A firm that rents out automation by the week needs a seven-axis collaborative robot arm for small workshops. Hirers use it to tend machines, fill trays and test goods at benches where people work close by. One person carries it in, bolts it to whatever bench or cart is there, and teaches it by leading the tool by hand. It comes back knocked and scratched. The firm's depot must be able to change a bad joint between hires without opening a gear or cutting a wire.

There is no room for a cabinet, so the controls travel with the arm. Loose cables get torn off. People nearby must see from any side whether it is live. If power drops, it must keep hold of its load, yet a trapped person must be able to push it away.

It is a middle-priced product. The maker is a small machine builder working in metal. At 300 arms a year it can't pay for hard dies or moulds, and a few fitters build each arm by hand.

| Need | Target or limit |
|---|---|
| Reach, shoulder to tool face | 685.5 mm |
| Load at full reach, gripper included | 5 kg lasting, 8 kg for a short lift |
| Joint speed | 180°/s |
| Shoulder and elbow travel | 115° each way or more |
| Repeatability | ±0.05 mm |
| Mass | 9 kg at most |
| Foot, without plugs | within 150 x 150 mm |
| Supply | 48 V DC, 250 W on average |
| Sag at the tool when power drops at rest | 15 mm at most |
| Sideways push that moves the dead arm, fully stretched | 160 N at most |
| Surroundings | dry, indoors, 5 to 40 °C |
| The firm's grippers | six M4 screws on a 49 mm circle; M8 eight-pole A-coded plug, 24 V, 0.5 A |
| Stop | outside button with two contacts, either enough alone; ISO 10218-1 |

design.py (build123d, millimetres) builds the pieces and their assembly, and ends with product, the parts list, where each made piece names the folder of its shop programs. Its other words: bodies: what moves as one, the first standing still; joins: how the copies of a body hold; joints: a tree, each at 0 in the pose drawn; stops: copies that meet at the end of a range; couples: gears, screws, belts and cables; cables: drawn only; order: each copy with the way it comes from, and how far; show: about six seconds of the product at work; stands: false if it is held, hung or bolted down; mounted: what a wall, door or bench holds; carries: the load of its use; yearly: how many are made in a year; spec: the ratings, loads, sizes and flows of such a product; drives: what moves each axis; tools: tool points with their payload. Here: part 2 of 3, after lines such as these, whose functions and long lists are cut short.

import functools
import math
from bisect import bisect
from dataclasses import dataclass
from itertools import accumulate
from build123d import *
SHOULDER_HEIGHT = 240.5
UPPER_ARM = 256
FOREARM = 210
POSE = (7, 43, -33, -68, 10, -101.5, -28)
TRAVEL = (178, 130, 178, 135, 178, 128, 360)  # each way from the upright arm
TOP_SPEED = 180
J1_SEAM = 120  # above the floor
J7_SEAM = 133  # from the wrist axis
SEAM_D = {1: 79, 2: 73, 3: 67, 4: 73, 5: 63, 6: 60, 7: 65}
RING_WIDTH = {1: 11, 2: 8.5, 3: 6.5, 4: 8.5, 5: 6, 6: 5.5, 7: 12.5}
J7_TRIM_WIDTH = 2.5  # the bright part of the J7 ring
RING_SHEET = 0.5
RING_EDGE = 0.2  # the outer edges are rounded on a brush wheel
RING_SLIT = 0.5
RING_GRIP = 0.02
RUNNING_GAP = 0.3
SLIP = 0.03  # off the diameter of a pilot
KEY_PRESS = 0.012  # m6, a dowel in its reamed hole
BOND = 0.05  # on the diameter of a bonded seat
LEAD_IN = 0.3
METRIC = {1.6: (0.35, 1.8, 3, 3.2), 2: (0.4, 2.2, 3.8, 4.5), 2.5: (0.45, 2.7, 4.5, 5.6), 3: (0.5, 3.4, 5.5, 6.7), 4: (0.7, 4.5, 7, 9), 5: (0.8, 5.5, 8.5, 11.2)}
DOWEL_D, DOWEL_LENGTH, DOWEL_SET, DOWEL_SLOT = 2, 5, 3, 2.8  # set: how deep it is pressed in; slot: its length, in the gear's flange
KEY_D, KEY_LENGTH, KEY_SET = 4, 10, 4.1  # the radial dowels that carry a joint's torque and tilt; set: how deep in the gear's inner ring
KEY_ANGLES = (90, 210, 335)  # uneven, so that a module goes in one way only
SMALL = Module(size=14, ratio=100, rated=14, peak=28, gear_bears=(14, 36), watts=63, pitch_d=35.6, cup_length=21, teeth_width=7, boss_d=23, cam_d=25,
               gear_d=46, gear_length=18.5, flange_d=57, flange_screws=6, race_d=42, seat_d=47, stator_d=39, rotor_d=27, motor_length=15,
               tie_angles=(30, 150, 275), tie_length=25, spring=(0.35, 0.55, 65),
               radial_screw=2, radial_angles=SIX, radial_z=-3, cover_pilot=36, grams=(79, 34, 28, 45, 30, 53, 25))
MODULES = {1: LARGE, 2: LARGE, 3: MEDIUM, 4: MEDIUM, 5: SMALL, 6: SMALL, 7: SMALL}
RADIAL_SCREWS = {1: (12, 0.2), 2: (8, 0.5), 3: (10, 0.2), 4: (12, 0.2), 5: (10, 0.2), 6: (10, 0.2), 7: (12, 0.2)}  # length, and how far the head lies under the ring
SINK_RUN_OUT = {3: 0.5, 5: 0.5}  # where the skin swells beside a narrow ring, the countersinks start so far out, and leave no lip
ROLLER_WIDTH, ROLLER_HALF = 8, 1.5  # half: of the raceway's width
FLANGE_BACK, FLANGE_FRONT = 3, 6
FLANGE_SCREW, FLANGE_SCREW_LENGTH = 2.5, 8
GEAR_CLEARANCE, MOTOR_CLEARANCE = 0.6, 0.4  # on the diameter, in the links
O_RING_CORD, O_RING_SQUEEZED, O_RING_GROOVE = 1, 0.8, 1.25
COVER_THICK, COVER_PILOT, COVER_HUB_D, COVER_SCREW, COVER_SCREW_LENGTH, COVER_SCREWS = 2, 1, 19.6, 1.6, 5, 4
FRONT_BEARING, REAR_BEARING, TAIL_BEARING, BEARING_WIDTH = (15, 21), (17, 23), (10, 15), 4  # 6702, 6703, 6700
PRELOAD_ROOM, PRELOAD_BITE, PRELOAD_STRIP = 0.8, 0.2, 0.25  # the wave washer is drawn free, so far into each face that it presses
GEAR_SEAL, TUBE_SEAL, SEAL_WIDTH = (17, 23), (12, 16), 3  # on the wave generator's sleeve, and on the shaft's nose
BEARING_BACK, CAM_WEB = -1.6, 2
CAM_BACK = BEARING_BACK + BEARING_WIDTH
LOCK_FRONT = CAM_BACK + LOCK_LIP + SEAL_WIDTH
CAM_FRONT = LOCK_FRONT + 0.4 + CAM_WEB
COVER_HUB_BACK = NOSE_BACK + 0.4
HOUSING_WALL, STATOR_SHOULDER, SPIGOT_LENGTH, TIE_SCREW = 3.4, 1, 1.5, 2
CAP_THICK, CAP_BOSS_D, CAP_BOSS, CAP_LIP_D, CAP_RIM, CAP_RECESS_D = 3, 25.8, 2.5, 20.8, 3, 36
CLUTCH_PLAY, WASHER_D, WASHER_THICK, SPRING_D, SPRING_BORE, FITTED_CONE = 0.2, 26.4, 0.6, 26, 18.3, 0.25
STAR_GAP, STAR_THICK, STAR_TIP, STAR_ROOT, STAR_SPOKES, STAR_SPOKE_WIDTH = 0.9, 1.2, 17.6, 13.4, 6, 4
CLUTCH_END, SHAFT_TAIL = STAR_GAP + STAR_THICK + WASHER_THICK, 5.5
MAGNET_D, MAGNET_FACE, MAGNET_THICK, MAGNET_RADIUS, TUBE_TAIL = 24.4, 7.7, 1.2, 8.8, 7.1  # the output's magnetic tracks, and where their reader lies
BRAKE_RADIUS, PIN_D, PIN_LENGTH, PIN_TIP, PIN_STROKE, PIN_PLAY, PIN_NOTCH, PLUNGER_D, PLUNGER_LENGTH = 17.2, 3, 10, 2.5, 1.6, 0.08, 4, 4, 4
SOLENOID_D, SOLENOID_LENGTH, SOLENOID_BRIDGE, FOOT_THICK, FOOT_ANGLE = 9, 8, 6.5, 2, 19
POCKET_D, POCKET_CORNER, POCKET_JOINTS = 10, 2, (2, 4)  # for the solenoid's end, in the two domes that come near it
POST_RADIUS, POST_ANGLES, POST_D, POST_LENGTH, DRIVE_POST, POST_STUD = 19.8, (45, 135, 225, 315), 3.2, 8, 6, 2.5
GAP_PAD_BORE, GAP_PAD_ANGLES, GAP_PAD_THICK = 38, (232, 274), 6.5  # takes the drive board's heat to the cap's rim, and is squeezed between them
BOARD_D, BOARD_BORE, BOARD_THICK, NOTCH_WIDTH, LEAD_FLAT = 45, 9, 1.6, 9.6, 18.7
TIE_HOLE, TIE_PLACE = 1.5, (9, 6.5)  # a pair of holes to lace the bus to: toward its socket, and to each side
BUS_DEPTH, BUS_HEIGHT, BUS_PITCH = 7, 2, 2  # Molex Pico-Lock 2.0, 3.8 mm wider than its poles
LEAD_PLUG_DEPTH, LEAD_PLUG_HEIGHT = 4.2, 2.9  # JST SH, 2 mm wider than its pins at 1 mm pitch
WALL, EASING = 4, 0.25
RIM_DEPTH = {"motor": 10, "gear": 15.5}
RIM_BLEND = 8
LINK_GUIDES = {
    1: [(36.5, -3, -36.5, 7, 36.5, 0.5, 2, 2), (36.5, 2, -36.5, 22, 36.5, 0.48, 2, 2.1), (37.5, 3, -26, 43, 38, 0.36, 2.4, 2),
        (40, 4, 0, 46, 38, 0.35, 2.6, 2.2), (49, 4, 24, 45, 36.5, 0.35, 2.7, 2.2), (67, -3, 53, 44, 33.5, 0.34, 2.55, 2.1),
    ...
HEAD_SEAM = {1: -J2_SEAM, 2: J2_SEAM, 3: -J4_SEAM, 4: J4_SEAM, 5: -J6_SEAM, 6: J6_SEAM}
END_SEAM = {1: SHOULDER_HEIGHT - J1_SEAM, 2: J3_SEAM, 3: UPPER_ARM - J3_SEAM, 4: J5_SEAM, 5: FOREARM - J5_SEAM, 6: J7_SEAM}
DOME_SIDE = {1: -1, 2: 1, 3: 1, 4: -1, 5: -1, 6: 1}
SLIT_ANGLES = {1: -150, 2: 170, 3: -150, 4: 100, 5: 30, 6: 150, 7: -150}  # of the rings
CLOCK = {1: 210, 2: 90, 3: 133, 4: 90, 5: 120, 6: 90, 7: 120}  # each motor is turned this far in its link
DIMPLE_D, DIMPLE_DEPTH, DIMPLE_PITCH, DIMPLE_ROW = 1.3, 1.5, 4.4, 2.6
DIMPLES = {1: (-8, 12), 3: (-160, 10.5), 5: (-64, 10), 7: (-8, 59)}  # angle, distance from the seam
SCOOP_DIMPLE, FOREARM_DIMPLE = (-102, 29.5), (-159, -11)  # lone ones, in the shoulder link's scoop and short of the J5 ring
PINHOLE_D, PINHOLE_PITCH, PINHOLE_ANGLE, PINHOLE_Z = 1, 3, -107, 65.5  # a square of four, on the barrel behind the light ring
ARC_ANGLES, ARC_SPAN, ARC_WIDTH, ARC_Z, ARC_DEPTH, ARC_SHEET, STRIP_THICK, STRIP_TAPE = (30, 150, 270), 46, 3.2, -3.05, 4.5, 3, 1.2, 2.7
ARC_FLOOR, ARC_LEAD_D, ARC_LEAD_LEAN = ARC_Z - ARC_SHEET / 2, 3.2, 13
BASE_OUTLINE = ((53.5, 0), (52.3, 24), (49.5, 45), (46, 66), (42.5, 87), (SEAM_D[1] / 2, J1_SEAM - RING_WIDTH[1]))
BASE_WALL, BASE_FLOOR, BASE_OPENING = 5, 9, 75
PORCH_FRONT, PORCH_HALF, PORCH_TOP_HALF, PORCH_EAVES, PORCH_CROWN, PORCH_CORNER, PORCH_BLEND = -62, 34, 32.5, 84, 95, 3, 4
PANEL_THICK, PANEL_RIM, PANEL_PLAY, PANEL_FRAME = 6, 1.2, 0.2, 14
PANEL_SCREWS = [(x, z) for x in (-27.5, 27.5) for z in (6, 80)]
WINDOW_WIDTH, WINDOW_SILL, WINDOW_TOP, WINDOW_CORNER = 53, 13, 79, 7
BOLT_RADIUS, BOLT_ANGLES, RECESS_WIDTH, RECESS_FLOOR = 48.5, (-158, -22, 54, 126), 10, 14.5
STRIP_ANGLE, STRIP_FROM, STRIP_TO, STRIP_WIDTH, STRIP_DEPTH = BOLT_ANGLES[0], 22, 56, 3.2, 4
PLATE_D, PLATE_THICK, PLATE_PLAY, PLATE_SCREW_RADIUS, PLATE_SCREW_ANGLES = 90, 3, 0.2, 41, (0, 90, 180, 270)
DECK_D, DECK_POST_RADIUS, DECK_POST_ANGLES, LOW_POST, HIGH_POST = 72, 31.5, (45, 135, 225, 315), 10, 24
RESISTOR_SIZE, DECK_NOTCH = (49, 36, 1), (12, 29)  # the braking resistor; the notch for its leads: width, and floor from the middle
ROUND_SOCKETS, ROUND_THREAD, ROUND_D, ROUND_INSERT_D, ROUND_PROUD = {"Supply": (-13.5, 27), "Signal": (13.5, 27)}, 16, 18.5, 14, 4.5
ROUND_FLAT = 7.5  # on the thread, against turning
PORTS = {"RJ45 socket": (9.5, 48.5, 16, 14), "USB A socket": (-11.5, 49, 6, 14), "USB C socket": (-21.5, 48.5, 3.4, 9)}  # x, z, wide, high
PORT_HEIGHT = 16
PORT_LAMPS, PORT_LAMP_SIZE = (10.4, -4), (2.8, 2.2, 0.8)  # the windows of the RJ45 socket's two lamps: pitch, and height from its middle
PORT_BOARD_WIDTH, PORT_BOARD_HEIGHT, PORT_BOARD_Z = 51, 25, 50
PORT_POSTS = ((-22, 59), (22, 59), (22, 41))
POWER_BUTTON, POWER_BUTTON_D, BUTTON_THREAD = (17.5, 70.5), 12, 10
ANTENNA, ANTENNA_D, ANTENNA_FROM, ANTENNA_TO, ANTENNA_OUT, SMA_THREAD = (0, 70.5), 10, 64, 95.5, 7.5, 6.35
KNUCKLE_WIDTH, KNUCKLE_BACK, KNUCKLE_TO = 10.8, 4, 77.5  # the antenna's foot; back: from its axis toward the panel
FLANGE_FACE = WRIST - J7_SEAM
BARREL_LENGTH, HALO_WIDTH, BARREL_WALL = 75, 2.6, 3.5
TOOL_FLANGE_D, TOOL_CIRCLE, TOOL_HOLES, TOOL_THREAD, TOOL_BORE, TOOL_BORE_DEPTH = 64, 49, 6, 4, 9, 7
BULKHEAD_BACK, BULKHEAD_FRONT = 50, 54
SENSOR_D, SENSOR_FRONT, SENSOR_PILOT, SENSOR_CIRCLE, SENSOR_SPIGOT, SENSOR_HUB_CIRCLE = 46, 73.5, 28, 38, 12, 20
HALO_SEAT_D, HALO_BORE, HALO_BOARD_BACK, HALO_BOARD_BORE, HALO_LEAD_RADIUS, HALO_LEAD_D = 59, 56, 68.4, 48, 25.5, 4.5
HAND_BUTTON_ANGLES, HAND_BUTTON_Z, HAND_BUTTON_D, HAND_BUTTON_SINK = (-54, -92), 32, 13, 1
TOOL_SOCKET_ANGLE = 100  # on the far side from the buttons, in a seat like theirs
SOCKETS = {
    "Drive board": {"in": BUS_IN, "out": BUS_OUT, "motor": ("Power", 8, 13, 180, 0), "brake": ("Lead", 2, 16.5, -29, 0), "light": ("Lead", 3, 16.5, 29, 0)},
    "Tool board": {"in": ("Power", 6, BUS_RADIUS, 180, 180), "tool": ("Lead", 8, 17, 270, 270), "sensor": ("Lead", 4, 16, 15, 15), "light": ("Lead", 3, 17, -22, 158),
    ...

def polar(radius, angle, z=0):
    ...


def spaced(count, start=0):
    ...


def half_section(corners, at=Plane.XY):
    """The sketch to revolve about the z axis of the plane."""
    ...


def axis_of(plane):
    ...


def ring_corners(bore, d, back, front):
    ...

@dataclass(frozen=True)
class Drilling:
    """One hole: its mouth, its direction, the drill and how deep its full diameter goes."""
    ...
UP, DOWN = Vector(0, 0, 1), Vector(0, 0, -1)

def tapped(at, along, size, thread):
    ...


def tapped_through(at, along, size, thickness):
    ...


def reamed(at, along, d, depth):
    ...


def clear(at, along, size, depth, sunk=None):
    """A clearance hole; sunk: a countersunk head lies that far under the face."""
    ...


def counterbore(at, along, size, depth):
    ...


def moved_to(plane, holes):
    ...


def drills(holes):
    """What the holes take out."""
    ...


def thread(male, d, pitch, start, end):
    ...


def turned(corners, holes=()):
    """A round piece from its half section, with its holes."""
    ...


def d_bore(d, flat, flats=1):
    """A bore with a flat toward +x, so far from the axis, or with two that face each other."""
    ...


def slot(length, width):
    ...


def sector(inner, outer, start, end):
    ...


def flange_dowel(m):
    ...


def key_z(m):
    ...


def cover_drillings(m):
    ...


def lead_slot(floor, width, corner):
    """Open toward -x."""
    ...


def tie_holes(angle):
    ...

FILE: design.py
def make_thermal_pad():
    """Soft and insulating; it lies on bare board under the inlet, between a post and the converter's coil."""
    with BuildPart() as pad:
        extrude(sector(GAP_PAD_BORE / 2, BOARD_D / 2, *GAP_PAD_ANGLES), GAP_PAD_THICK, dir=UP)
    return pad.part


def make_board_post(length):
    """Round, knurled standoff."""
    return turned([(0, -POST_STUD), (2, -POST_STUD), (2, 0), (POST_D, 0), (POST_D, length), (2, length), (2, 1), (0, 1)])


def make_post(size, length, stud):
    """Hexagon standoff: a stud below z = 0, a tapped hole in its top."""
    with BuildPart() as post:
        with BuildSketch():
            RegularPolygon(size * 0.75 + 0.25, 6, major_radius=False, rotation=30)
        extrude(amount=length)
        Cylinder(size / 2, stud, align=(Align.CENTER, Align.CENTER, Align.MAX))
        add(drills([Drilling(Vector(0, 0, length), DOWN, size, min(length - 1, 7), flat=True)]), mode=Mode.SUBTRACT)
    return post.part


def post_threads(size, length, stud):
    return [thread(True, size, METRIC[size][0], 0, -stud), thread(False, size, METRIC[size][0], length, length - min(length - 1, 7))]


def make_cap_screw(size, length):
    """ISO 4762."""
    head = METRIC[size][2]
    with BuildPart() as screw:
        revolve(half_section([(0, -length), (size, -length, size / 8), (size, 0), (head, 0), (head, size, size / 10), (0, size)]), Axis.Z)
        with BuildSketch(Plane.XY.offset(size)):
            RegularPolygon((size - 0.5) / 2, 6, major_radius=False)
        extrude(amount=-size * 0.55, mode=Mode.SUBTRACT)
    return screw.part


def make_flat_screw(size, length):
    """ISO 10642; M1.6 is ISO 7046."""
    head = METRIC[size][3] - 0.02
    with BuildPart() as screw:
        revolve(half_section([(0, -length), (size, -length, size / 10), (size, (size - head) / 2), (head, 0), (0, 0)]), Axis.Z)
        with BuildSketch():
            RegularPolygon(size / 3, 6, major_radius=False)
        extrude(amount=-size * 0.44, mode=Mode.SUBTRACT)
    return screw.part


def make_dowel(d=DOWEL_D, length=DOWEL_LENGTH):
    return turned([(0, 0), (d, 0, d / 10), (d, length, d / 10), (0, length)])


def make_key_dowel():
    """Its outer end (z = 0) is tapped for a puller."""
    d = KEY_D + KEY_PRESS
    return turned([(0, 0), (d, 0, 0.2), (d, KEY_LENGTH, 0.4), (0, KEY_LENGTH)], [Drilling(Vector(), UP, 2.05, 5)])


# ================================================================ links
def link_rows(k):
    """The guide sections, between the two round mouths."""
    head, end = SEAM_D[k + k % 2] / 2, SEAM_D[k + 1 - k % 2] / 2
    return [(head, HEAD_SEAM[k], -head, HEAD_SEAM[k], head, 0.5, 2, 2), *LINK_GUIDES[k], (END_SEAM[k], -end, END_SEAM[k], end, end, 0.5, 2, 2)]


def faired(rows, t):
    """The section at t, 0 to 1, on the cubic spline that the rows guide."""
    spans = len(rows) - 3
    knots = [0, 0, 0, *range(spans + 1), spans, spans, spans]
    first = min(int(t * spans), spans - 1)
    mix = list(rows[first:first + 4])
    for level in (1, 2, 3):
        for j in range(3, level - 1, -1):
            share = (t * spans - knots[first + j]) / (knots[first + j + 4 - level] - knots[first + j])
            mix[j] = [a + (b - a) * share for a, b in zip(mix[j - 1], mix[j])]
    return mix[3]


def section(row):
    """Points at even steps round the upper half of a link; z = 0 is the parting plane."""
    scoop, back, (half, widest, scoop_fullness, back_fullness) = Vector(*row[0:2]), Vector(*row[2:4]), row[4:]
    middle, fine = scoop + (back - scoop) * widest, []
    for step in range(181):
        cos, sin = math.cos(math.radians(step)), abs(math.sin(math.radians(step)))
        side, power = (scoop, scoop_fullness) if cos > 0 else (back, back_fullness)
        reach = (abs(cos) ** power + sin ** power) ** (-1 / power)
        fine.append(middle + (side - middle) * (abs(cos) * reach) + UP * (half * sin * reach))
    run = [0, *accumulate((b - a).length for a, b in zip(fine, fine[1:]))]
    spots = [(bisect(run, s) - 1, s) for s in (run[-1] * j / 28 for j in range(1, 28))]
    return [scoop, *(fine[i] + (fine[i + 1] - fine[i]) * ((s - run[i]) / (run[i + 1] - run[i])) for i, s in spots), back]


def inside_of(sections, wall):
    """The same points, a wall's thickness further in."""
    inner = []
    for i, points in enumerate(sections):
        square = [(points[-1] - points[0]).cross(UP)] * len(points)  # the two mouths stay flat
        ahead = [b - a for a, b in zip(sections[i - 1], sections[i + 1])] if 0 < i < len(sections) - 1 else square
        across = [UP, *(b - a for a, b in zip(points, points[2:])), DOWN]
        points = [p - u.cross(v).normalized() * wall for p, u, v in zip(points, ahead, across)]
        for _ in range(3):  # eases the corners, which come out tight
            beside = [points[1] - UP * 2 * points[1].Z, *points, points[-2] - UP * 2 * points[-2].Z]
            points = [(a + b * 2 + c) / 4 for a, b, c in zip(beside, points, beside[2:])]
        inner.append(points)
    return inner


@functools.cache
def link_body(k, wall=0):
    """The link's skin as a solid, or the room inside its wall: one surface lofted through its sections, and its mirror image."""
    sections = [section(faired(link_rows(k), step / 40)) for step in range(41)]
    sections = inside_of(sections, wall - EASING) if wall else sections
    upper = Face.make_surface_from_array_of_points(sections, tol=0.06 if wall else 0.03, min_deg=3, max_deg=3)
    lower = upper.mirror(Plane.XY)
    mouths = [Face(Wire([half.edges().sort_by_distance(points[14] if half is upper else points[14] - UP * 2 * points[14].Z)[0] for half in (upper, lower)]))
              for points in (sections[0], sections[-1])]
    return Solid(Shell([upper, lower, *mouths])).fix()


def motor_mouth(k):
    """Where the motor of joint k + 1 goes into link k: the module's frame, in the link's."""
    clock = polar(1, CLOCK[k + 1])
    if k == 0:
        return Plane((0, 0, J1_SEAM), x_dir=clock, z_dir=UP)
    if k % 2:
        return Plane((0, HEAD_SEAM[k], 0), x_dir=(clock.X, 0, clock.Y), z_dir=(0, -1, 0))
    return Plane((END_SEAM[k], 0, 0), x_dir=(0, clock.X, clock.Y), z_dir=(1, 0, 0))


def gear_mouth(k):
    """Where the gear of joint k goes into link k."""
    if k == 7:
        return Plane.XY
    if k % 2:
        return Plane((END_SEAM[k], 0, 0), x_dir=(0, 1, 0), z_dir=(-1, 0, 0))
    return Plane((0, HEAD_SEAM[k], 0), x_dir=(1, 0, 0), z_dir=(0, 1, 0))


def ring_seat(joint):
    return SEAM_D[joint] - 2 * RING_SHEET


def motor_rim(joint):
    """The thick rim that takes a module's radial screws, solid."""
    depth = RIM_DEPTH["motor"]
    return [(0, 1), (SEAM_D[joint] - 1, 1), (SEAM_D[joint] - 1, -depth - RIM_BLEND), (MODULES[joint].body_d, -depth), (0, -depth)]


def gear_rim(joint):
    depth = RIM_DEPTH["gear"]
    return [(0, -1), (SEAM_D[joint] - 1, -1), (SEAM_D[joint] - 1, depth + RIM_BLEND), (MODULES[joint].gear_d, depth), (0, depth)]


def motor_room(joint):
    """Round the motor, the drive board, its screws and its plugs: diameter and depth. The base has room to spare."""
    m, gap = MODULES[joint], GEAR_CLEARANCE / 2
    motor, screws = m.body_d + MOTOR_CLEARANCE, 2 * POST_RADIUS + METRIC[2][2]
    stages = [(motor, TIE_SCREW - m.tie_heads), (BOARD_D + 2 * gap, -m.board_back), (screws + 2 * gap, BUS_HEIGHT - m.board_back), (2 * POST_RADIUS, LEAD_PLUG_HEIGHT - m.board_back)]
    return [(d, depth + gap) for d, depth in stages] if joint > 1 else [(motor, RIM_DEPTH["motor"] + 1)]


def pocket_floor(joint):
    return MODULES[joint].cap_back - SOLENOID_BRIDGE - SOLENOID_LENGTH - GEAR_CLEARANCE / 2


def solenoid_pocket(joint):
    with BuildPart() as pocket:
        with Locations((BRAKE_RADIUS, 0, pocket_floor(joint))):
            Cylinder(POCKET_D / 2, SOLENOID_LENGTH, align=(Align.CENTER, Align.CENTER, Align.MIN))
        fillet(pocket.edges().sort_by(Axis.Z)[0], POCKET_CORNER)
    return pocket.part


def motor_bore(joint):
    """What is machined out of a motor mouth: face, seat, shoulder, and what the wall takes of the module's room."""
    m, d = MODULES[joint], SEAM_D[joint]
    corners = [(0, 1), (d + 2, 1), (d + 2, -RING_WIDTH[joint]), (ring_seat(joint), -RING_WIDTH[joint]), (ring_seat(joint), -RUNNING_GAP), (m.seat_d, -RUNNING_GAP, LEAD_IN),
               (m.seat_d, -m.seat_length)]
    for room, depth in motor_room(joint):
        corners = corners[:-1] + [(room, -depth)] if room == corners[-1][0] else corners + [(room, corners[-1][1]), (room, -depth)]
    return [*corners, (0, corners[-1][1])]


def gear_room(joint):
    m = MODULES[joint]
    return m.gear_d + GEAR_CLEARANCE, m.gear_length + COVER_THICK + GEAR_CLEARANCE / 2


def gear_bore(joint):
    m, (room, depth) = MODULES[joint], gear_room(joint)
    return [(0, -1), (m.flange_d + 2 * LEAD_IN, -1), (m.flange_d + 2 * LEAD_IN, 0), (m.flange_d, LEAD_IN), (m.flange_d, FLANGE_FRONT), (room, FLANGE_FRONT), (room, depth), (0, depth)]


def radial_sink(joint):
    return RADIAL_SCREWS[joint][1] + SINK_RUN_OUT.get(joint, 0)


def radial_drillings(joint):
    """At a pitch joint, none faces the link's own neck, where no driver reaches."""
    m, radius = MODULES[joint], ring_seat(joint) / 2 + SINK_RUN_OUT.get(joint, 0)
    angles = [a for a in m.radial_angles if joint % 2 or (a + CLOCK[joint]) % 360]
    return [clear(polar(radius, a, m.radial_z), polar(-1, a), m.radial_screw, radius - m.seat_d / 2 + 0.5, sunk=radial_sink(joint)) for a in angles]


def key_drillings(joint):
    """Reamed in a jig to the pattern of the gear's inner ring."""
    m, radius = MODULES[joint], ring_seat(joint) / 2
    return [reamed(polar(radius, a, key_z(m)), polar(-1, a), KEY_D, radius - m.seat_d / 2 + 1) for a in KEY_ANGLES]


def flange_drillings(joint):
    m = MODULES[joint]
    threads = [tapped(polar(m.flange_circle / 2, a, FLANGE_FRONT), UP, FLANGE_SCREW, 6) for a in spaced(m.flange_screws)]
    return [*threads, reamed(flange_dowel(m), UP, DOWEL_D, DOWEL_SET)]


def dimple(k, mouth, angle, distance):
    at, out = mouth.from_local_coords((0, 0, distance)), mouth.from_local_coords(polar(1, angle)) - mouth.origin
    radius = SEAM_D[k] / 2 if k == 7 else max((p - at).dot(out) for face in link_body(k).faces() for p, _ in face.find_intersection_points(Axis(at, out)))
    return Drilling(at + out * radius, -out, DIMPLE_D, DIMPLE_DEPTH)


def dimples(k):
    """A patch of fourteen dimples in three rows, just past a roll joint, and the lone ones."""
    holes = [dimple(k, gear_mouth(k), *SCOOP_DIMPLE)] if k == 1 else [dimple(k, motor_mouth(k), *FOREARM_DIMPLE)] if k == 4 else []
    if k in DIMPLES:
        (angle, distance), step = DIMPLES[k], math.degrees(DIMPLE_PITCH / (SEAM_D[k] / 2))
        for row, count in ((-1, 5), (0, 4), (1, 5)):
            holes += [dimple(k, gear_mouth(k), angle + (column - (count - 1) / 2) * step, distance + row * DIMPLE_ROW) for column in range(count)]
    return holes


def arc_pocket(angle, play=0):
    """The notch under a light arc of the J3 ring, seen along the axis."""
    outer, half = ring_seat(3) / 2, ARC_SPAN / 2 - play
    return sector(outer - ARC_DEPTH, outer + 2, angle - half, angle + half)


def arc_lead_holes():
    """Each passes a light strip on its ready-made lead."""
    lean, radius = math.radians(ARC_LEAD_LEAN), ring_seat(3) / 2 - ARC_DEPTH + ARC_LEAD_D / 2 + 0.1
    mouths = [(polar(radius, a, ARC_FLOOR), polar(-math.sin(lean), a, -math.cos(lean))) for a in ARC_ANGLES]
    return [Drilling(at - along * 0.4, along, ARC_LEAD_D, 13) for at, along in mouths]


@functools.cache
def link_room(k):
    """The hollow between the two rims."""
    with BuildPart() as room:
        add(link_body(k, WALL))
        revolve(half_section(motor_rim(k + 1), motor_mouth(k)), axis_of(motor_mouth(k)), mode=Mode.SUBTRACT)
        revolve(half_section(gear_rim(k), gear_mouth(k)), axis_of(gear_mouth(k)), mode=Mode.SUBTRACT)
    return room.part


def make_link(k):
    """A hollow sand casting: the gear of joint k in one mouth, the motor of joint k + 1 in the other."""
    motor, gear = motor_mouth(k), gear_mouth(k)
    with BuildPart() as link:
        add(link_body(k))
        revolve(half_section(motor_bore(k + 1), motor), axis_of(motor), mode=Mode.SUBTRACT)
        revolve(half_section(gear_bore(k), gear), axis_of(gear), mode=Mode.SUBTRACT)
        add(link_room(k), mode=Mode.SUBTRACT)
        add(drills(moved_to(motor, radial_drillings(k + 1) + key_drillings(k + 1))), mode=Mode.SUBTRACT)
        add(drills(moved_to(gear, flange_drillings(k)) + dimples(k)), mode=Mode.SUBTRACT)
        if k + 1 in POCKET_JOINTS:
            add(motor * solenoid_pocket(k + 1), mode=Mode.SUBTRACT)
        if k == 2:
            for angle in ARC_ANGLES:
                extrude(motor * arc_pocket(angle), -ARC_FLOOR, dir=-motor.z_dir, mode=Mode.SUBTRACT)
            add(drills(moved_to(motor, arc_lead_holes())), mode=Mode.SUBTRACT)
    return link.part


# ================================================================ joint rings and lights
def ring_span(joint):
    """Inner radius, and half the angle of the slit."""
    radius = ring_seat(joint) / 2 - RING_GRIP
    return radius, math.degrees(RING_SLIT / 2 / radius)


def window_length():
    return ring_seat(3) * math.sin(math.radians(ARC_SPAN / 2 - 1))


def arc_window(angle):
    """A window of the J3 ring, on a plane through the ring's axis."""
    return Plane(polar(0, 0, RING_WIDTH[3] + ARC_Z), x_dir=polar(1, angle + 90), z_dir=polar(1, angle)) * slot(window_length(), ARC_WIDTH)


def make_joint_ring(joint, width=None):
    """A slit band of spring strip, sprung over the radial screws; the slit is toward +x."""
    radius, slit = ring_span(joint)
    with BuildPart() as ring:
        extrude(sector(radius, radius + RING_SHEET, slit, 360 - slit), (width or RING_WIDTH[joint] - RUNNING_GAP), dir=UP)
        fillet(ring.faces().sort_by(SortBy.AREA)[-1].edges(), RING_EDGE)
        if joint == 3:
            for angle in ARC_ANGLES:
                extrude(arc_window(angle - SLIT_ANGLES[3]), SEAM_D[3], mode=Mode.SUBTRACT)
    return ring.part


def make_tool_ring():
    return make_joint_ring(7, J7_TRIM_WIDTH - 0.1)


def make_wrist_band():
    return make_joint_ring(7, RING_WIDTH[7] - J7_TRIM_WIDTH - RUNNING_GAP)


def make_light_arc():
    """Light guide of the J3 ring. Its rib stands in the ring's window, and keeps the ring from turning."""
    seat, half = ring_seat(3) / 2, ARC_SPAN / 2 - 0.5
    rib = math.degrees(math.asin((window_length() - ARC_WIDTH + 0.6) / SEAM_D[3]))
    with BuildPart() as arc:
        with BuildSketch():
            add(sector(seat - ARC_DEPTH + STRIP_THICK, seat - 0.05, -half, half))
            add(sector(seat - 1, seat + RING_SHEET - 0.05, -rib, rib))
        extrude(amount=ARC_SHEET)
    return arc.part


def make_arc_strip():
    inner = ring_seat(3) / 2 - ARC_DEPTH
    with BuildPart() as strip:
        extrude(sector(inner, inner + STRIP_THICK, 4 - ARC_SPAN / 2, ARC_SPAN / 2 - 4), STRIP_TAPE, dir=UP)
    return strip.part


def make_light_bar():
    """Light guide in the recess of the base."""
    with BuildPart() as bar:
        with BuildSketch():
            SlotOverall(STRIP_TO - STRIP_FROM - 0.2, STRIP_WIDTH - 0.2)
        extrude(amount=STRIP_DEPTH)
    return bar.part


def make_bar_strip():
    with BuildPart() as strip:
        Box(STRIP_TO - STRIP_FROM - 4, STRIP_TAPE, STRIP_THICK, align=(Align.CENTER, Align.CENTER, Align.MAX))
    return strip.part


# ================================================================ base
PANEL = Plane((0, PORCH_FRONT, 0), x_dir=(1, 0, 0), z_dir=(0, -1, 0))  # z points out of the panel
STRIP = Plane(polar(BOLT_RADIUS - RECESS_WIDTH / 2, STRIP_ANGLE, (STRIP_FROM + STRIP_TO) / 2), x_dir=UP, z_dir=polar(1, STRIP_ANGLE))


def porch_sketch(inset=0, sill=0, corner=PORCH_CORNER):
    """The arched outline of the connector housing; inset makes it smaller."""
    low, high, eaves = PORCH_HALF - inset, PORCH_TOP_HALF - inset, PORCH_EAVES - inset / 2
    with BuildSketch() as porch:
        with BuildLine():
            Polyline((-high, eaves), (-low, sill), (low, sill), (high, eaves))
            ThreePointArc((high, eaves), (0, PORCH_CROWN - inset), (-high, eaves))
        make_face()
        fillet([v for v in porch.vertices() if sill or v.Y > 1], corner)
    return porch.sketch


def base_section(inset, bottom, top):
    """Half section of the flared foot."""
    flare = [Vector(r - inset, 0, z) for r, z in BASE_OUTLINE]
    corners = [flare[-1], Vector(flare[-1].X, 0, top), Vector(0, 0, top), Vector(0, 0, bottom), flare[0]]
    return Face(Wire([Edge.make_spline(flare), *(Edge.make_line(a, b) for a, b in zip(corners, corners[1:]))]))


def recess(angle, wall=0):
    """Sections of the upright recess over a foot bolt, with draft; wall gives the boss behind it."""
    return [Rot(0, 0, angle) * Pos(BOLT_RADIUS + 10, 0, z) * slot(20 + RECESS_WIDTH + 2 * (wall + draft), RECESS_WIDTH + 2 * (wall + draft))
            for z, draft in ((RECESS_FLOOR if not wall else 0, 0), (PORCH_CROWN if not wall else J1_SEAM - RING_WIDTH[1], 1.5))]


@functools.cache
def base_body():
    with BuildPart() as body:
        revolve(base_section(0, 0, J1_SEAM), Axis.Z)
        extrude(PANEL * porch_sketch(), PORCH_FRONT)
        fillet([edge for edge in body.edges(Select.NEW) if edge.center().Z > 1], PORCH_BLEND)
        for angle in BOLT_ANGLES:
            loft(recess(angle), mode=Mode.SUBTRACT)
    return body.part


def window_sketch():
    with BuildSketch() as window:
        with Locations((0, (WINDOW_SILL + WINDOW_TOP) / 2)):
            RectangleRounded(WINDOW_WIDTH, WINDOW_TOP - WINDOW_SILL, WINDOW_CORNER)
    return window.sketch


@functools.cache
def base_room():
    with BuildPart() as room:
        revolve(base_section(BASE_WALL, 0, J1_SEAM), Axis.Z)
        extrude(PANEL.offset(-PANEL_FRAME) * porch_sketch(BASE_WALL), PORCH_FRONT + PANEL_FRAME)
        Box(200, 200, BASE_FLOOR, align=(Align.CENTER, Align.CENTER, Align.MIN), mode=Mode.SUBTRACT)
        for angle in BOLT_ANGLES:
            loft(recess(angle, BASE_WALL), mode=Mode.SUBTRACT)
        revolve(half_section(motor_rim(1), motor_mouth(0)), Axis.Z, mode=Mode.SUBTRACT)
        Cylinder(BASE_OPENING / 2, 2 * BASE_FLOOR + 2)
        extrude(PANEL.offset(-PANEL_FRAME - 1) * window_sketch(), PANEL_FRAME + 3)
    return room.part


def base_drillings():
    """From below: foot bolts and the bottom plate's screws. From the front: the panel's screws."""
    below = [clear(polar(BOLT_RADIUS, a), UP, 5, RECESS_FLOOR + 0.5) for a in BOLT_ANGLES]
    below += [tapped_through(polar(PLATE_SCREW_RADIUS, a, PLATE_THICK + PLATE_PLAY), UP, 2.5, BASE_FLOOR - PLATE_THICK) for a in PLATE_SCREW_ANGLES]
    return below, moved_to(PANEL, [tapped(Vector(x, z, -PANEL_THICK), DOWN, 2.5, 5) for x, z in PANEL_SCREWS])


def panel_sketch(play=0):
    return porch_sketch(PANEL_RIM + play, PANEL_RIM + play, 3.2 - play)

def make_base():
    with BuildPart() as base:
        add(base_body())
        add(base_room(), mode=Mode.SUBTRACT)
        revolve(half_section(motor_bore(1), motor_mouth(0)), Axis.Z, mode=Mode.SUBTRACT)
        Cylinder(PLATE_D / 2, 2 * (PLATE_THICK + PLATE_PLAY), mode=Mode.SUBTRACT)
        extrude(PANEL * panel_sketch(), -PANEL_THICK, mode=Mode.SUBTRACT)
        with BuildSketch(STRIP.offset(1)):
            SlotOverall(STRIP_TO - STRIP_FROM, STRIP_WIDTH)
        extrude(amount=-STRIP_DEPTH - 3, mode=Mode.SUBTRACT)
        add(drills(sum(base_drillings(), [])), mode=Mode.SUBTRACT)
        add(drills(moved_to(motor_mouth(0), radial_drillings(1) + key_drillings(1))), mode=Mode.SUBTRACT)
    return base.part


def plate_drillings():
    holes = [clear(polar(PLATE_SCREW_RADIUS, a), UP, 2.5, PLATE_THICK + 1, sunk=0) for a in PLATE_SCREW_ANGLES]
    return holes + [tapped_through(at, UP, 3, PLATE_THICK) for at in (Vector(), *(polar(DECK_POST_RADIUS, a) for a in DECK_POST_ANGLES))]


def make_bottom_plate():
    with BuildPart() as plate:
        with BuildSketch():
            Circle(PLATE_D / 2 - PLATE_PLAY)
        extrude(amount=PLATE_THICK)
        add(drills(plate_drillings()), mode=Mode.SUBTRACT)
    return plate.part


def panel_blank():
    with BuildSketch() as blank:
        add(panel_sketch(PANEL_PLAY))
        with Locations(*ROUND_SOCKETS.values()):
            add(d_bore(ROUND_THREAD + 2 * PANEL_PLAY, ROUND_FLAT + PANEL_PLAY), mode=Mode.SUBTRACT)
        for at, d in ((POWER_BUTTON, BUTTON_THREAD), (ANTENNA, SMA_THREAD)):
            with Locations(at):
                Circle(d / 2 + PANEL_PLAY, mode=Mode.SUBTRACT)
        for x, z, wide, high in PORTS.values():
            with Locations((x, z)):
                RectangleRounded(wide + 0.9, high + 0.9, 0.5, mode=Mode.SUBTRACT)
    return blank.sketch


def panel_drillings():
    holes = [clear(Vector(x, z, PANEL_THICK), DOWN, 2.5, PANEL_THICK + 1, sunk=0) for x, z in PANEL_SCREWS]
    return holes + [Drilling(Vector(x, z), UP, 2.05, 4.5, tap=2.5, thread=3.7, pitch=0.45) for x, z in PORT_POSTS]


def make_panel():
    with BuildPart() as panel:
        extrude(panel_blank(), PANEL_THICK)
        add(drills(panel_drillings()), mode=Mode.SUBTRACT)
    return panel.part


def make_deck_board(notched=False):
    """Outline of the controller board; the power board is notched for the braking resistor's leads."""
    with BuildPart() as board:
        with BuildSketch():
            Circle(DECK_D / 2)
            with Locations(*[polar(DECK_POST_RADIUS, a) for a in DECK_POST_ANGLES]):
                Circle(1.6, mode=Mode.SUBTRACT)
            if notched:
                add(lead_slot(DECK_NOTCH[1], DECK_NOTCH[0], 1), mode=Mode.SUBTRACT)
        extrude(amount=BOARD_THICK)
    return board.part


def make_power_board():
    return make_deck_board(notched=True)


def make_braking_resistor():
    """Lies on the bottom plate, which takes its heat to the mounting face; the block holds its terminals and thermal cut-out."""
    with BuildPart() as resistor:
        Box(*RESISTOR_SIZE, align=(Align.CENTER, Align.CENTER, Align.MIN))
        with Locations((-RESISTOR_SIZE[0] / 2, 0, 0)):
            Box(9, 16, 4.5, align=(Align.MIN, Align.CENTER, Align.MIN))
        Hole(METRIC[3][1] / 2)
    return resistor.part


def make_port_board():
    with BuildPart() as board:
        with BuildSketch():
            with Locations((0, PORT_BOARD_Z)):
                RectangleRounded(PORT_BOARD_WIDTH, PORT_BOARD_HEIGHT, 1.5)
            with Locations(*PORT_POSTS):
                Circle(METRIC[2.5][1] / 2, mode=Mode.SUBTRACT)
        extrude(amount=BOARD_THICK)
    return board.part


def make_port(name):
    """An upright board socket; z = 0 is the board."""
    wide, high = PORTS[name][2:]
    with BuildPart() as port:
        Box(wide, high, PORT_HEIGHT, align=(Align.CENTER, Align.CENTER, Align.MIN))
        with BuildSketch(Plane.XY.offset(PORT_HEIGHT)):
            if name == "RJ45 socket":  # IEC 60603-7
                for w, h, y in ((11.9, 7, 1.8), (6.2, 2, -2.6), (4.1, 2, -4.2)):
                    with Locations((0, y)):
                        Rectangle(w, h)
            elif name == "USB A socket":  # USB 2.0 standard A
                Rectangle(5.12, 12.5)
                with Locations((-1, 0)):
                    Rectangle(1.84, 11.1, mode=Mode.SUBTRACT)
            else:  # USB type C
                SlotOverall(8.34, 2.56, rotation=90)
                Rectangle(0.7, 6.7, mode=Mode.SUBTRACT)
        extrude(amount=-9 if wide > 5 else -6.2, mode=Mode.SUBTRACT)
        if name == "RJ45 socket":
            with Locations((0, PORT_LAMPS[1], PORT_HEIGHT)), GridLocations(PORT_LAMPS[0], 0, 2, 1):
                Box(*PORT_LAMP_SIZE, mode=Mode.SUBTRACT)
    return port.part


def make_round_socket():
    with BuildPart() as shell:
        revolve(half_section([(ROUND_INSERT_D, -14), (ROUND_THREAD, -14, 0.4), (ROUND_THREAD, 0), (ROUND_D, 0), (ROUND_D, ROUND_PROUD, 0.8), (ROUND_INSERT_D, ROUND_PROUD, 0.3)]), Axis.Z)
        with Locations((ROUND_FLAT, 0, 0)):
            Box(2, ROUND_THREAD, 14, align=(Align.MIN, Align.CENTER, Align.MAX), mode=Mode.SUBTRACT)
    return shell.part


def make_socket_insert(name):
    """The supply's has eight pins and the signals' twelve sockets, with their keyways apart, so that neither takes the other's plug."""
    supply = name == "Supply"
    front = ROUND_PROUD - (4 if supply else 1.5)
    with BuildPart() as insert:
        revolve(half_section(ring_corners(0, ROUND_INSERT_D, -15, front)), Axis.Z)
        with BuildSketch(Plane.XY.offset(front)):
            for radius, count, start in ((4.2, 7, 90), (0, 1, 0)) if supply else ((4.6, 9, 90), (1.6, 3, 90)):
                with PolarLocations(radius, count, start):
                    Circle(0.75 if supply else 0.65)
        extrude(amount=3 if supply else -6, mode=Mode.ADD if supply else Mode.SUBTRACT)
        with Locations((0, ROUND_INSERT_D / 2 * (1 if supply else -1), front)):
            Box(2, 2, 5, align=(Align.CENTER, Align.CENTER, Align.MAX), mode=Mode.SUBTRACT)
    return insert.part


def make_panel_nut(bore, flats, thick=2.5):
    with BuildPart() as nut:
        with BuildSketch():
            RegularPolygon(flats / 2, 6, major_radius=False)
            Circle(bore / 2, mode=Mode.SUBTRACT)
        extrude(amount=-thick)
    return nut.part


def make_power_button():
    return turned([(0, -13), (BUTTON_THREAD, -13, 0.5), (BUTTON_THREAD, 0), (POWER_BUTTON_D, 0), (POWER_BUTTON_D, 1.5, 0.6), (8.6, 1.5), (8.6, 0.6), (7.6, 0.6), (7.6, 1.5, 0.3), (0, 1.5)])


def make_antenna_jack():
    """SMA bulkhead jack."""
    return turned([(0, -9), (SMA_THREAD, -9, 0.4), (SMA_THREAD, 0), (9, 0), (9, 1), (SMA_THREAD, 1), (SMA_THREAD, 5, 0.4), (0, 5)])


def make_antenna():
    """Right-angle stub on a knuckle; its y is up."""
    stub = Plane((0, -ANTENNA[1], ANTENNA_OUT), x_dir=(1, 0, 0), z_dir=(0, 1, 0))
    with BuildPart() as antenna:
        with BuildSketch(stub.offset(ANTENNA_FROM)):
            Circle(KNUCKLE_WIDTH / 2)
            Rectangle(KNUCKLE_WIDTH, KNUCKLE_BACK, align=(Align.CENTER, Align.MIN))
        extrude(amount=KNUCKLE_TO - ANTENNA_FROM)
        revolve(half_section([(0, KNUCKLE_TO), (ANTENNA_D, KNUCKLE_TO), (ANTENNA_D - 0.4, ANTENNA_TO, 1.5), (0, ANTENNA_TO)], stub), axis_of(stub))
        revolve(half_section(ring_corners(0, 9.5, 1, ANTENNA_OUT)), Axis.Z)
        add(drills([Drilling(Vector(0, 0, 1), UP, SMA_THREAD, 4.8, flat=True)]), mode=Mode.SUBTRACT)
    return antenna.part


# ================================================================ wrist barrel and tool flange
def barrel_corners():
    d, bore, room, rim = SEAM_D[7], SMALL.gear_d + GEAR_CLEARANCE, SEAM_D[7] - 2 * BARREL_WALL, RIM_DEPTH["gear"] + 1
    return [(SMALL.flange_d, 0, LEAD_IN), (d, 0, LEAD_IN), (d, BARREL_LENGTH), (HALO_SEAT_D, BARREL_LENGTH, LEAD_IN), (HALO_SEAT_D, HALO_BOARD_BACK), (HALO_BORE, HALO_BOARD_BACK),
            (HALO_BORE, BULKHEAD_FRONT), (SENSOR_PILOT, BULKHEAD_FRONT, LEAD_IN), (SENSOR_PILOT, BULKHEAD_BACK), (room, BULKHEAD_BACK), (room, rim), (bore, rim),
            (bore, FLANGE_FRONT), (SMALL.flange_d, FLANGE_FRONT)]


def button_seat(angle):
    return Plane(polar(SEAM_D[7] / 2 - HAND_BUTTON_SINK, angle, HAND_BUTTON_Z), x_dir=UP, z_dir=polar(1, angle))


def button_drillings(angle):
    at, inward = polar(SEAM_D[7] / 2, angle, HAND_BUTTON_Z), polar(-1, angle)
    return [Drilling(at, inward, HAND_BUTTON_D + 0.2, HAND_BUTTON_SINK, flat=True), Drilling(at, inward, BUTTON_THREAD - 0.75, 8, tap=BUTTON_THREAD, thread=6, pitch=0.75)]


def bulkhead_drillings():
    thick = BULKHEAD_FRONT - BULKHEAD_BACK
    holes = [clear(polar(SENSOR_CIRCLE / 2, a, BULKHEAD_FRONT), DOWN, 3, thick) for a in spaced(6, 30)]
    holes += [tapped_through(polar(POST_RADIUS, a, BULKHEAD_FRONT), DOWN, 2, thick) for a in POST_ANGLES]
    return holes + [Drilling(polar(HALO_LEAD_RADIUS, 0, BULKHEAD_FRONT), DOWN, HALO_LEAD_D, thick)]


def pinholes():
    radius = SEAM_D[7] / 2
    spots = [(PINHOLE_ANGLE + math.degrees(u * PINHOLE_PITCH / radius), PINHOLE_Z + v * PINHOLE_PITCH) for u in (-0.5, 0.5) for v in (-0.5, 0.5)]
    return [Drilling(polar(radius, angle, z), polar(-1, angle), PINHOLE_D, DIMPLE_DEPTH) for angle, z in spots]


def make_wrist_barrel():
    seats = [h for angle in (*HAND_BUTTON_ANGLES, TOOL_SOCKET_ANGLE) for h in button_drillings(angle)]
    return turned(barrel_corners(), [*flange_drillings(7), *bulkhead_drillings(), *dimples(7), *pinholes(), *seats])


def tool_flange_corners():
    back, boss = BARREL_LENGTH + HALO_WIDTH + RUNNING_GAP, HALO_BORE - 1
    return [(0, SENSOR_FRONT + 2.3), (SENSOR_SPIGOT, SENSOR_FRONT + 2.3), (SENSOR_SPIGOT, SENSOR_FRONT, LEAD_IN), (boss, SENSOR_FRONT, LEAD_IN), (boss, back), (TOOL_FLANGE_D, back),
            (TOOL_FLANGE_D, FLANGE_FACE, 0.6), (TOOL_BORE, FLANGE_FACE, LEAD_IN), (TOOL_BORE, FLANGE_FACE - TOOL_BORE_DEPTH), (0, FLANGE_FACE - TOOL_BORE_DEPTH)]


def tool_flange_drillings():
    """From the front: the tool's screws. From behind: the sensor's."""
    return ([tapped(polar(TOOL_CIRCLE / 2, a, FLANGE_FACE), DOWN, TOOL_THREAD, 7) for a in spaced(TOOL_HOLES)],
            [tapped(polar(SENSOR_HUB_CIRCLE / 2, a, SENSOR_FRONT), UP, 3, 7) for a in spaced(6)])


def make_tool_flange():
    return turned(tool_flange_corners(), sum(tool_flange_drillings(), []))


def sensor_threads():
    return [tapped(polar(SENSOR_CIRCLE / 2, a, BULKHEAD_FRONT), UP, 3, 5.5) for a in spaced(6, 30)]


def make_force_sensor():
    back, pilot = BULKHEAD_FRONT, SENSOR_PILOT - SLIP
    corners = [(0, back - 1.5), (pilot, back - 1.5, LEAD_IN), (pilot, back), (SENSOR_D, back), (SENSOR_D, SENSOR_FRONT - 1.5, 0.5), (30, SENSOR_FRONT - 1.5), (30, SENSOR_FRONT),
               (SENSOR_SPIGOT - SLIP, SENSOR_FRONT), (SENSOR_SPIGOT - SLIP, SENSOR_FRONT + 2, LEAD_IN), (0, SENSOR_FRONT + 2)]
    mouths = [polar(SENSOR_HUB_CIRCLE / 2, a, back - 1.5) for a in spaced(6)]
    return turned(corners, [*sensor_threads(), *(clear(at, UP, 3, 22) for at in mouths), *(counterbore(at, UP, 3, SENSOR_FRONT - 6 - at.Z) for at in mouths)])


def halo_corners():
    back, front, spigot = HALO_BOARD_BACK + BOARD_THICK, BARREL_LENGTH + HALO_WIDTH, HALO_SEAT_D - 2 * BOND
    return [(HALO_BORE, back), (spigot, back, LEAD_IN), (spigot, BARREL_LENGTH), (SEAM_D[7] - 0.4, BARREL_LENGTH), (SEAM_D[7] - 0.4, front), (HALO_BORE, front)]


def make_light_ring():
    return turned(halo_corners())


def make_light_board():
    return turned(ring_corners(HALO_BOARD_BORE, HALO_SEAT_D - 0.4, 0, BOARD_THICK))


def make_tool_board():
    with BuildPart() as board:
        with BuildSketch():
            Circle(BOARD_D / 2)
            Circle(BOARD_BORE / 2, mode=Mode.SUBTRACT)
            with Locations(*[polar(POST_RADIUS, a) for a in POST_ANGLES]):
                Circle(METRIC[2][1] / 2, mode=Mode.SUBTRACT)
            with Locations(*tie_holes(SOCKETS["Tool board"]["in"][3])):
                Circle(TIE_HOLE / 2, mode=Mode.SUBTRACT)
        extrude(amount=BOARD_THICK)
    return board.part


def make_hand_button():
    return turned([(0, -7), (BUTTON_THREAD, -7, 0.4), (BUTTON_THREAD, 0), (HAND_BUTTON_D, 0), (HAND_BUTTON_D, 1.5, 0.4), (8.6, 1.5, 0.2), (8.6, -1), (0, -1)])


def make_tool_socket():
    """M8, eight poles, A-coded (IEC 61076-2-104): 24 V, RS-485, two inputs and two outputs for the tool."""
    contacts = [Drilling(at, DOWN, 0.7, 4, flat=True) for at in (Vector(), *(polar(1.7, a) for a in spaced(7)))]
    return turned([(0, -7), (BUTTON_THREAD, -7, 0.4), (BUTTON_THREAD, 0), (HAND_BUTTON_D, 0), (HAND_BUTTON_D, 1, 0.3), (8, 1, 0.3), (8, -5), (5.4, -5), (5.4, 0), (0, 0)], contacts)


def make_button_cap():
    return turned([(0, -1), (8.5, -1), (8.5, 1.6, 0.4), (0, 1.7)])


# ================================================================ where everything goes
def chain():
    """The frame of each body, base to tool: z along the arm, y along the pitch axes."""
    frames = [Location()]
    for k, (angle, length) in enumerate(zip(POSE, (0, SHOULDER_HEIGHT, 0, UPPER_ARM, 0, FOREARM, 0))):
        frames.append(frames[-1] * Pos(0, 0, length) * (Rot(0, angle, 0) if k % 2 else Rot(0, 0, angle)))
    return frames


def link_place(k):
    frame = chain()[k]
    if k in (0, 7):
        return frame * Pos(0, 0, J7_SEAM if k else 0)
    along, side = (DOWN if k % 2 else UP), Vector(0, DOME_SIDE[k], 0)
    return frame * Plane((0, 0, (SHOULDER_HEIGHT, UPPER_ARM, FOREARM)[k // 2] if k % 2 else 0), x_dir=along, z_dir=along.cross(side)).location


LINK_AT = {k: link_place(k) for k in range(8)}
MOTOR_AT = {j: LINK_AT[j - 1] * motor_mouth(j - 1).location for j in MODULES}  # the side of a module that stands
GEAR_AT = {j: LINK_AT[j] * gear_mouth(j).location for j in MODULES}  # the side that turns
BOARD_AT = {j: MOTOR_AT[j] * Pos(0, 0, m.board_back + BOARD_THICK) * Rot(180, 0, 0) for j, m in MODULES.items()}
TOOL_BOARD_AT = LINK_AT[7] * Pos(0, 0, BULKHEAD_BACK - POST_LENGTH) * Rot(180, 0, 0)
POWER_BOARD_AT = Pos(0, 0, PLATE_PLAY + PLATE_THICK + LOW_POST)
CONTROLLER_AT = POWER_BOARD_AT * Pos(0, 0, BOARD_THICK + HIGH_POST)
PORT_BOARD_AT = PANEL.offset(-PORT_HEIGHT - BOARD_THICK).location
BODY = {0: "base", **{k: f"link {k}" for k in range(1, 7)}, 7: "tool"}

places, bodies, joins, joints, couples, drives, stops = {}, {"base": []}, [], [], [], [], []


def point(frame, *at):
    return list((frame * Pos(*at)).position)


def way(frame, *direction):
    return list((frame * Pos(*direction)).position - frame.position)


def fit(piece, body, *spots):
    """Notes copies of a piece, and gives their names."""
    names = [f"{piece}-{len(places.get(piece, [])) + k + 1}" for k in range(len(spots))]
    places.setdefault(piece, []).extend(spots)
    bodies.setdefault(body, []).extend(names)
    return names


def join(how, one, others):
    joins.extend([one[0], other, how] for other in others)


def put(names, frame=None, direction=(0, 0, 1), travel=40):
    """A step of the assembly: the copies come from that direction of the frame."""
    return {"put": names} if frame is None else {"put": names, "from": way(frame, *direction), "travel": travel}


def screws(kind, size, length, body, frame, mouths, along):
    """Screws that all run one way, and the step that drives them."""
    spots = [frame * Plane(at, z_dir=-along).location for at in mouths]
    return put(fit(f"{kind} screw M{size:g}x{length}", body, *spots), frame, tuple(-along), length + 4)


def socket_place(board, name):
    radius, angle, facing = SOCKETS[board][name][2:]
    return Pos(polar(radius, angle, BOARD_THICK)) * Rot(0, 0, facing)


def socket_name(board, name):
    kind, poles = SOCKETS[board][name][:2]
    return "Bus connector" if kind == "Bus" else f"{kind} connector {poles} way"


def loaded_board(board, group, body, frame):
    """A board with its sockets soldered on, as a group."""
    bare = fit(board, body, frame)
    sockets = [fit(socket_name(board, name), body, frame * socket_place(board, name))[0] for name in SOCKETS[board]]
    join("solder", bare, sockets)
    return {"group": group, "steps": [put(bare), put(sockets, frame, travel=10)]}


def module_steps(j):
    """Builds the module of joint j on its gear."""
    m, fixed, moving, rotor, slip, pin = MODULES[j], BODY[j - 1], BODY[j], f"J{j} rotor", f"J{j} clutch", f"J{j} brake"
    at, out, back, over = MOTOR_AT[j], GEAR_AT[j], (0, 0, -1), Rot(180, 0, 0)
    cap_at, rim_at = at * Pos(0, 0, m.cap_back), at * Pos(0, 0, m.cap_back - CAP_RIM)
    sized = lambda name, body, spot: fit(f"{name} {m.size}", body, spot)
    bearing = lambda name, outside, inside, z: fit(f"{name} outer ring", outside, at * Pos(0, 0, z)) + fit(f"{name} inner ring", inside, at * Pos(0, 0, z))

    pot, flexspline = sized("Crossed roller inner ring", fixed, at), sized("Flexspline", fixed, at)
    flange, spline = sized("Crossed roller outer ring", moving, out), sized("Circular spline", moving, out)
    cam, shaft, magnets = sized("Wave generator", rotor, at), sized("Motor shaft", rotor, at), sized("Rotor", rotor, at)
    housing, stator, cap = sized("Motor housing", fixed, at), sized("Stator", fixed, at), sized("Motor cap", fixed, at)
    front_bearing, rear_bearing = bearing("Ball bearing", fixed, rotor, BEARING_BACK), bearing("Rear bearing", fixed, rotor, m.rear_bearing)
    tail_bearing = bearing("Tail bearing", rotor, moving, m.cap_back - BEARING_WIDTH)
    lock, seal = fit("Lock ring", fixed, at * Pos(0, 0, CAM_BACK)), fit("Lip seal", fixed, at * Pos(0, 0, LOCK_FRONT - SEAL_WIDTH))
    cam_nut, preload = fit("Cam nut", rotor, at * Pos(0, 0, CAM_FRONT)), fit("Preload washer", fixed, at * Pos(0, 0, m.rear_bearing - PRELOAD_ROOM))
    cover, tube_seal = sized("Output cover", moving, out), fit("Tube seal", moving, out * Pos(0, 0, COVER_HUB_BACK + SEAL_WIDTH) * over)
    tube, liner = (sized(name, moving, out * Pos(0, 0, m.cap_back - TUBE_TAIL)) for name in ("Cable tube", "Tube liner"))
    cover_ring = fit(f"O ring {m.cover_pilot}", moving, out * Pos(0, 0, m.gear_length - O_RING_SQUEEZED / 2))
    star = fit("Star wheel", slip, cap_at * Pos(0, 0, -STAR_GAP - STAR_THICK))
    washers = fit("Friction washer", rotor, *(cap_at * Pos(0, 0, z) for z in (-STAR_GAP, -CLUTCH_END)))
    spring = sized("Clutch spring", rotor, cap_at * Pos(0, 0, -CLUTCH_END))
    clutch_nut = fit("Clutch nut", rotor, cap_at * Pos(0, 0, -CLUTCH_END - m.spring[0] - FITTED_CONE) * over)
    fast_ring, slow_ring = fit("Rotor encoder ring", rotor, cap_at), fit("Output encoder ring", moving, out * Pos(0, 0, m.cap_back))
    solenoid, plunger = fit("Brake solenoid", fixed, cap_at), fit("Brake pin", pin, cap_at * Pos(BRAKE_RADIUS, 0))
    posts = fit("Drive post", fixed, *(rim_at * Rot(0, 0, a) * Pos(POST_RADIUS, 0) * over for a in POST_ANGLES))
    pad = fit("Thermal pad", fixed, rim_at * over)

    join("glue", housing, stator)
    join("glue", cap, pad)
    join("press", lock, seal)
    join("press", shaft, front_bearing[1:] + rear_bearing[1:] + tail_bearing[:1])
    join("glue", shaft, magnets + fast_ring)
    join("press", cover, tube + tube_seal)
    join("glue", tube, slow_ring + liner)

    axis = way(at, 0, 0, 1) if j % 2 else way(chain()[j], 0, 1, 0)
    joints.append({"name": f"J{j}", "type": "hinge", "on": fixed, "moves": moving, "at": point(at, 0, 0, ROLLER_WIDTH / 2), "axis": axis,
                   "range": [-TRAVEL[j - 1] - POSE[j - 1], TRAVEL[j - 1] - POSE[j - 1]]})
    joints.append({"name": rotor, "type": "hinge", "on": fixed, "moves": rotor, "at": point(at, 0, 0, BEARING_BACK), "axis": axis})
    joints.append({"name": slip, "type": "hinge", "on": rotor, "moves": slip, "at": point(cap_at, 0, 0, -STAR_GAP - STAR_THICK / 2), "axis": axis, "holds_by": washers[1:] + star})
    joints.append({"name": pin, "type": "slide", "on": fixed, "moves": pin, "at": point(cap_at, BRAKE_RADIUS, 0, -PIN_TIP), "axis": way(at, 0, 0, 1),
                   "range": [0, PIN_STROKE], "holds_by": solenoid + plunger})  # the coil holds the pin back against a spring inside
    stops.extend({"joint": pin, "at": end, "between": plunger + solenoid} for end in (0, PIN_STROKE))
    couples.append({"follows": rotor, "drive": f"J{j}", "ratio": m.ratio + 1, "between": cam + spline, "unit": True})  # the flexspline stands, the rigid ring drives
    drives.append({"joint": f"J{j}", "by": stator + magnets, "rated": m.rated, "peak": m.peak, "speed": TOP_SPEED, "brake": True})

    return [
        put(pot + flexspline + flange + spline),
        {"group": f"J{j} housing", "steps": [put(housing), put(stator, at, back)]},
        put([f"@J{j} housing"], at, back, 10),
        {"group": f"J{j} shaft", "steps": [put(shaft), put(tail_bearing, at, back, 12), put(rear_bearing, at, travel=55), put(magnets, at, travel=50)]},
        put([f"@J{j} shaft"], at, back, 60),
        {"group": f"J{j} cap", "steps": [put(cap), put(preload, at, travel=10)]},
        put([f"@J{j} cap"], at, back, 15),
        screws("Cap", TIE_SCREW, m.tie_length, fixed, at, [polar(m.tie_circle / 2, a, m.tie_heads) for a in m.tie_angles], UP),
        put(front_bearing, at, travel=30),
        {"group": f"J{j} lock", "steps": [put(lock), put(seal, at, travel=10)]},
        put([f"@J{j} lock"], at, travel=25),
        put(cam, at, travel=25),
        put(cam_nut, at, travel=20),
        *(put(piece, at, back, 10) for piece in (washers[:1], star, washers[1:], spring, clutch_nut, fast_ring)),
        put(cover_ring, at, travel=10),
        {"group": f"J{j} cover", "steps": [put(cover), put(tube, at, back, 20), put(tube_seal, at, back, 60), put(liner, at, travel=70)]},
        put([f"@J{j} cover"], at, travel=70),
        screws("Flat", COVER_SCREW, COVER_SCREW_LENGTH, moving, out, [h.at for h in cover_drillings(m)], DOWN),
        put(slow_ring, at, back, 10),
        put(solenoid + plunger, at, back, 15),
        screws("Cap", 2, 5, fixed, rim_at, [polar(POST_RADIUS, a, -FOOT_THICK) for a in (-FOOT_ANGLE, FOOT_ANGLE)], UP),
        put(posts, at, back, 12),
        put(pad, at, back, 12),
        loaded_board("Drive board", f"J{j} drive", fixed, BOARD_AT[j]),
        put([f"@J{j} drive"], at, back, 15),
        screws("Cap", 2, 5, fixed, BOARD_AT[j], [polar(POST_RADIUS, a, BOARD_THICK) for a in POST_ANGLES], DOWN),
    ]


def base_steps():
    base, inward = LINK["base"], (0, 0, -1)
    panel_at = PANEL.location
    on_panel = lambda x, z, depth=0: panel_at * Pos(x, z, -depth)
    plate, plate_top = fit("Bottom plate", "base", Pos(0, 0, PLATE_PLAY)), Pos(0, 0, PLATE_PLAY + PLATE_THICK)
    corners = [polar(DECK_POST_RADIUS, a) for a in DECK_POST_ANGLES]
    low = fit("Low post", "base", *(plate_top * Pos(at) for at in corners))
    high = fit("High post", "base", *(POWER_BOARD_AT * Pos(at + UP * BOARD_THICK) for at in corners))
    bar_at = STRIP.offset(-STRIP_DEPTH - 0.3).location
    bar, strip = fit("Light bar", "base", bar_at), fit("Bar LED strip", "base", bar_at)
    panel = fit("Connector panel", "base", on_panel(0, 0, PANEL_THICK))
    shells, inserts = ([fit(f"{name} {part}", "base", on_panel(*at))[0] for name, at in ROUND_SOCKETS.items()] for part in ("socket", "insert"))
    button, jack = fit("Power button", "base", on_panel(*POWER_BUTTON)), fit("Antenna jack", "base", on_panel(*ANTENNA))
    nuts = [*fit("Socket nut", "base", *(on_panel(*at, PANEL_THICK) for at in ROUND_SOCKETS.values())), *fit("Button nut", "base", on_panel(*POWER_BUTTON, PANEL_THICK)),
            *fit("Antenna nut", "base", on_panel(*ANTENNA, PANEL_THICK))]
    posts = fit("Port post", "base", *(on_panel(*at, PANEL_THICK) * Rot(180, 0, 0) for at in PORT_POSTS))
    port_board = fit("Port board", "base", PORT_BOARD_AT)
    ports = [fit(name, "base", on_panel(x, z, PORT_HEIGHT))[0] for name, (x, z, _, _) in PORTS.items()]
    ribbon = fit("Lead connector 14 way", "base", PORT_BOARD_AT * PORT_SOCKET)
    join("glue", bar, base + strip)
    joins.extend([shell, insert, "press"] for shell, insert in zip(shells, inserts))
    join("solder", port_board, ports + ribbon)
    return [
        put(base),
        {"group": "light", "steps": [put(bar), put(strip, bar_at, inward, 5)]},
        put(["@light"], bar_at, travel=25),
        {"group": "deck", "steps": [
            put(plate), put(fit("Braking resistor", "base", plate_top), Location(), travel=10),
            screws("Cap", 3, 4, "base", plate_top, [UP * RESISTOR_SIZE[2]], DOWN), put(low, Location(), travel=10),
            loaded_board("Power board", "power", "base", POWER_BOARD_AT), put(["@power"], Location(), travel=10), put(high, Location(), travel=12),
            loaded_board("Controller board", "controller", "base", CONTROLLER_AT), put(["@controller"], Location(), travel=10),
            screws("Cap", 3, 6, "base", CONTROLLER_AT, [at + UP * BOARD_THICK for at in corners], DOWN)]},
        put(["@deck"], Location(), inward, 55),
        screws("Flat", 2.5, 8, "base", Location(), [polar(PLATE_SCREW_RADIUS, a, PLATE_PLAY) for a in PLATE_SCREW_ANGLES], UP),
        {"group": "panel", "steps": [
            put(panel), put(posts, panel_at, inward, 10), put(shells[:1] + inserts[:1], panel_at, travel=20), put(shells[1:] + inserts[1:], panel_at, travel=20),
            put(button + jack, panel_at, travel=20), put(nuts, panel_at, inward, 20),
            {"group": "ports", "steps": [put(port_board), put(ports, panel_at, travel=10), put(ribbon, panel_at, inward, 10)]},
            put(["@ports"], panel_at, inward, 25),
            screws("Cap", 2.5, 6, "base", PORT_BOARD_AT, [Vector(x, z) for x, z in PORT_POSTS], UP)]},
        put(["@panel"], panel_at, travel=30),
        screws("Flat", 2.5, 10, "base", panel_at, [Vector(x, z) for x, z in PANEL_SCREWS], DOWN),
        put(fit("Antenna", "base", on_panel(*ANTENNA)), panel_at, travel=15),
    ]
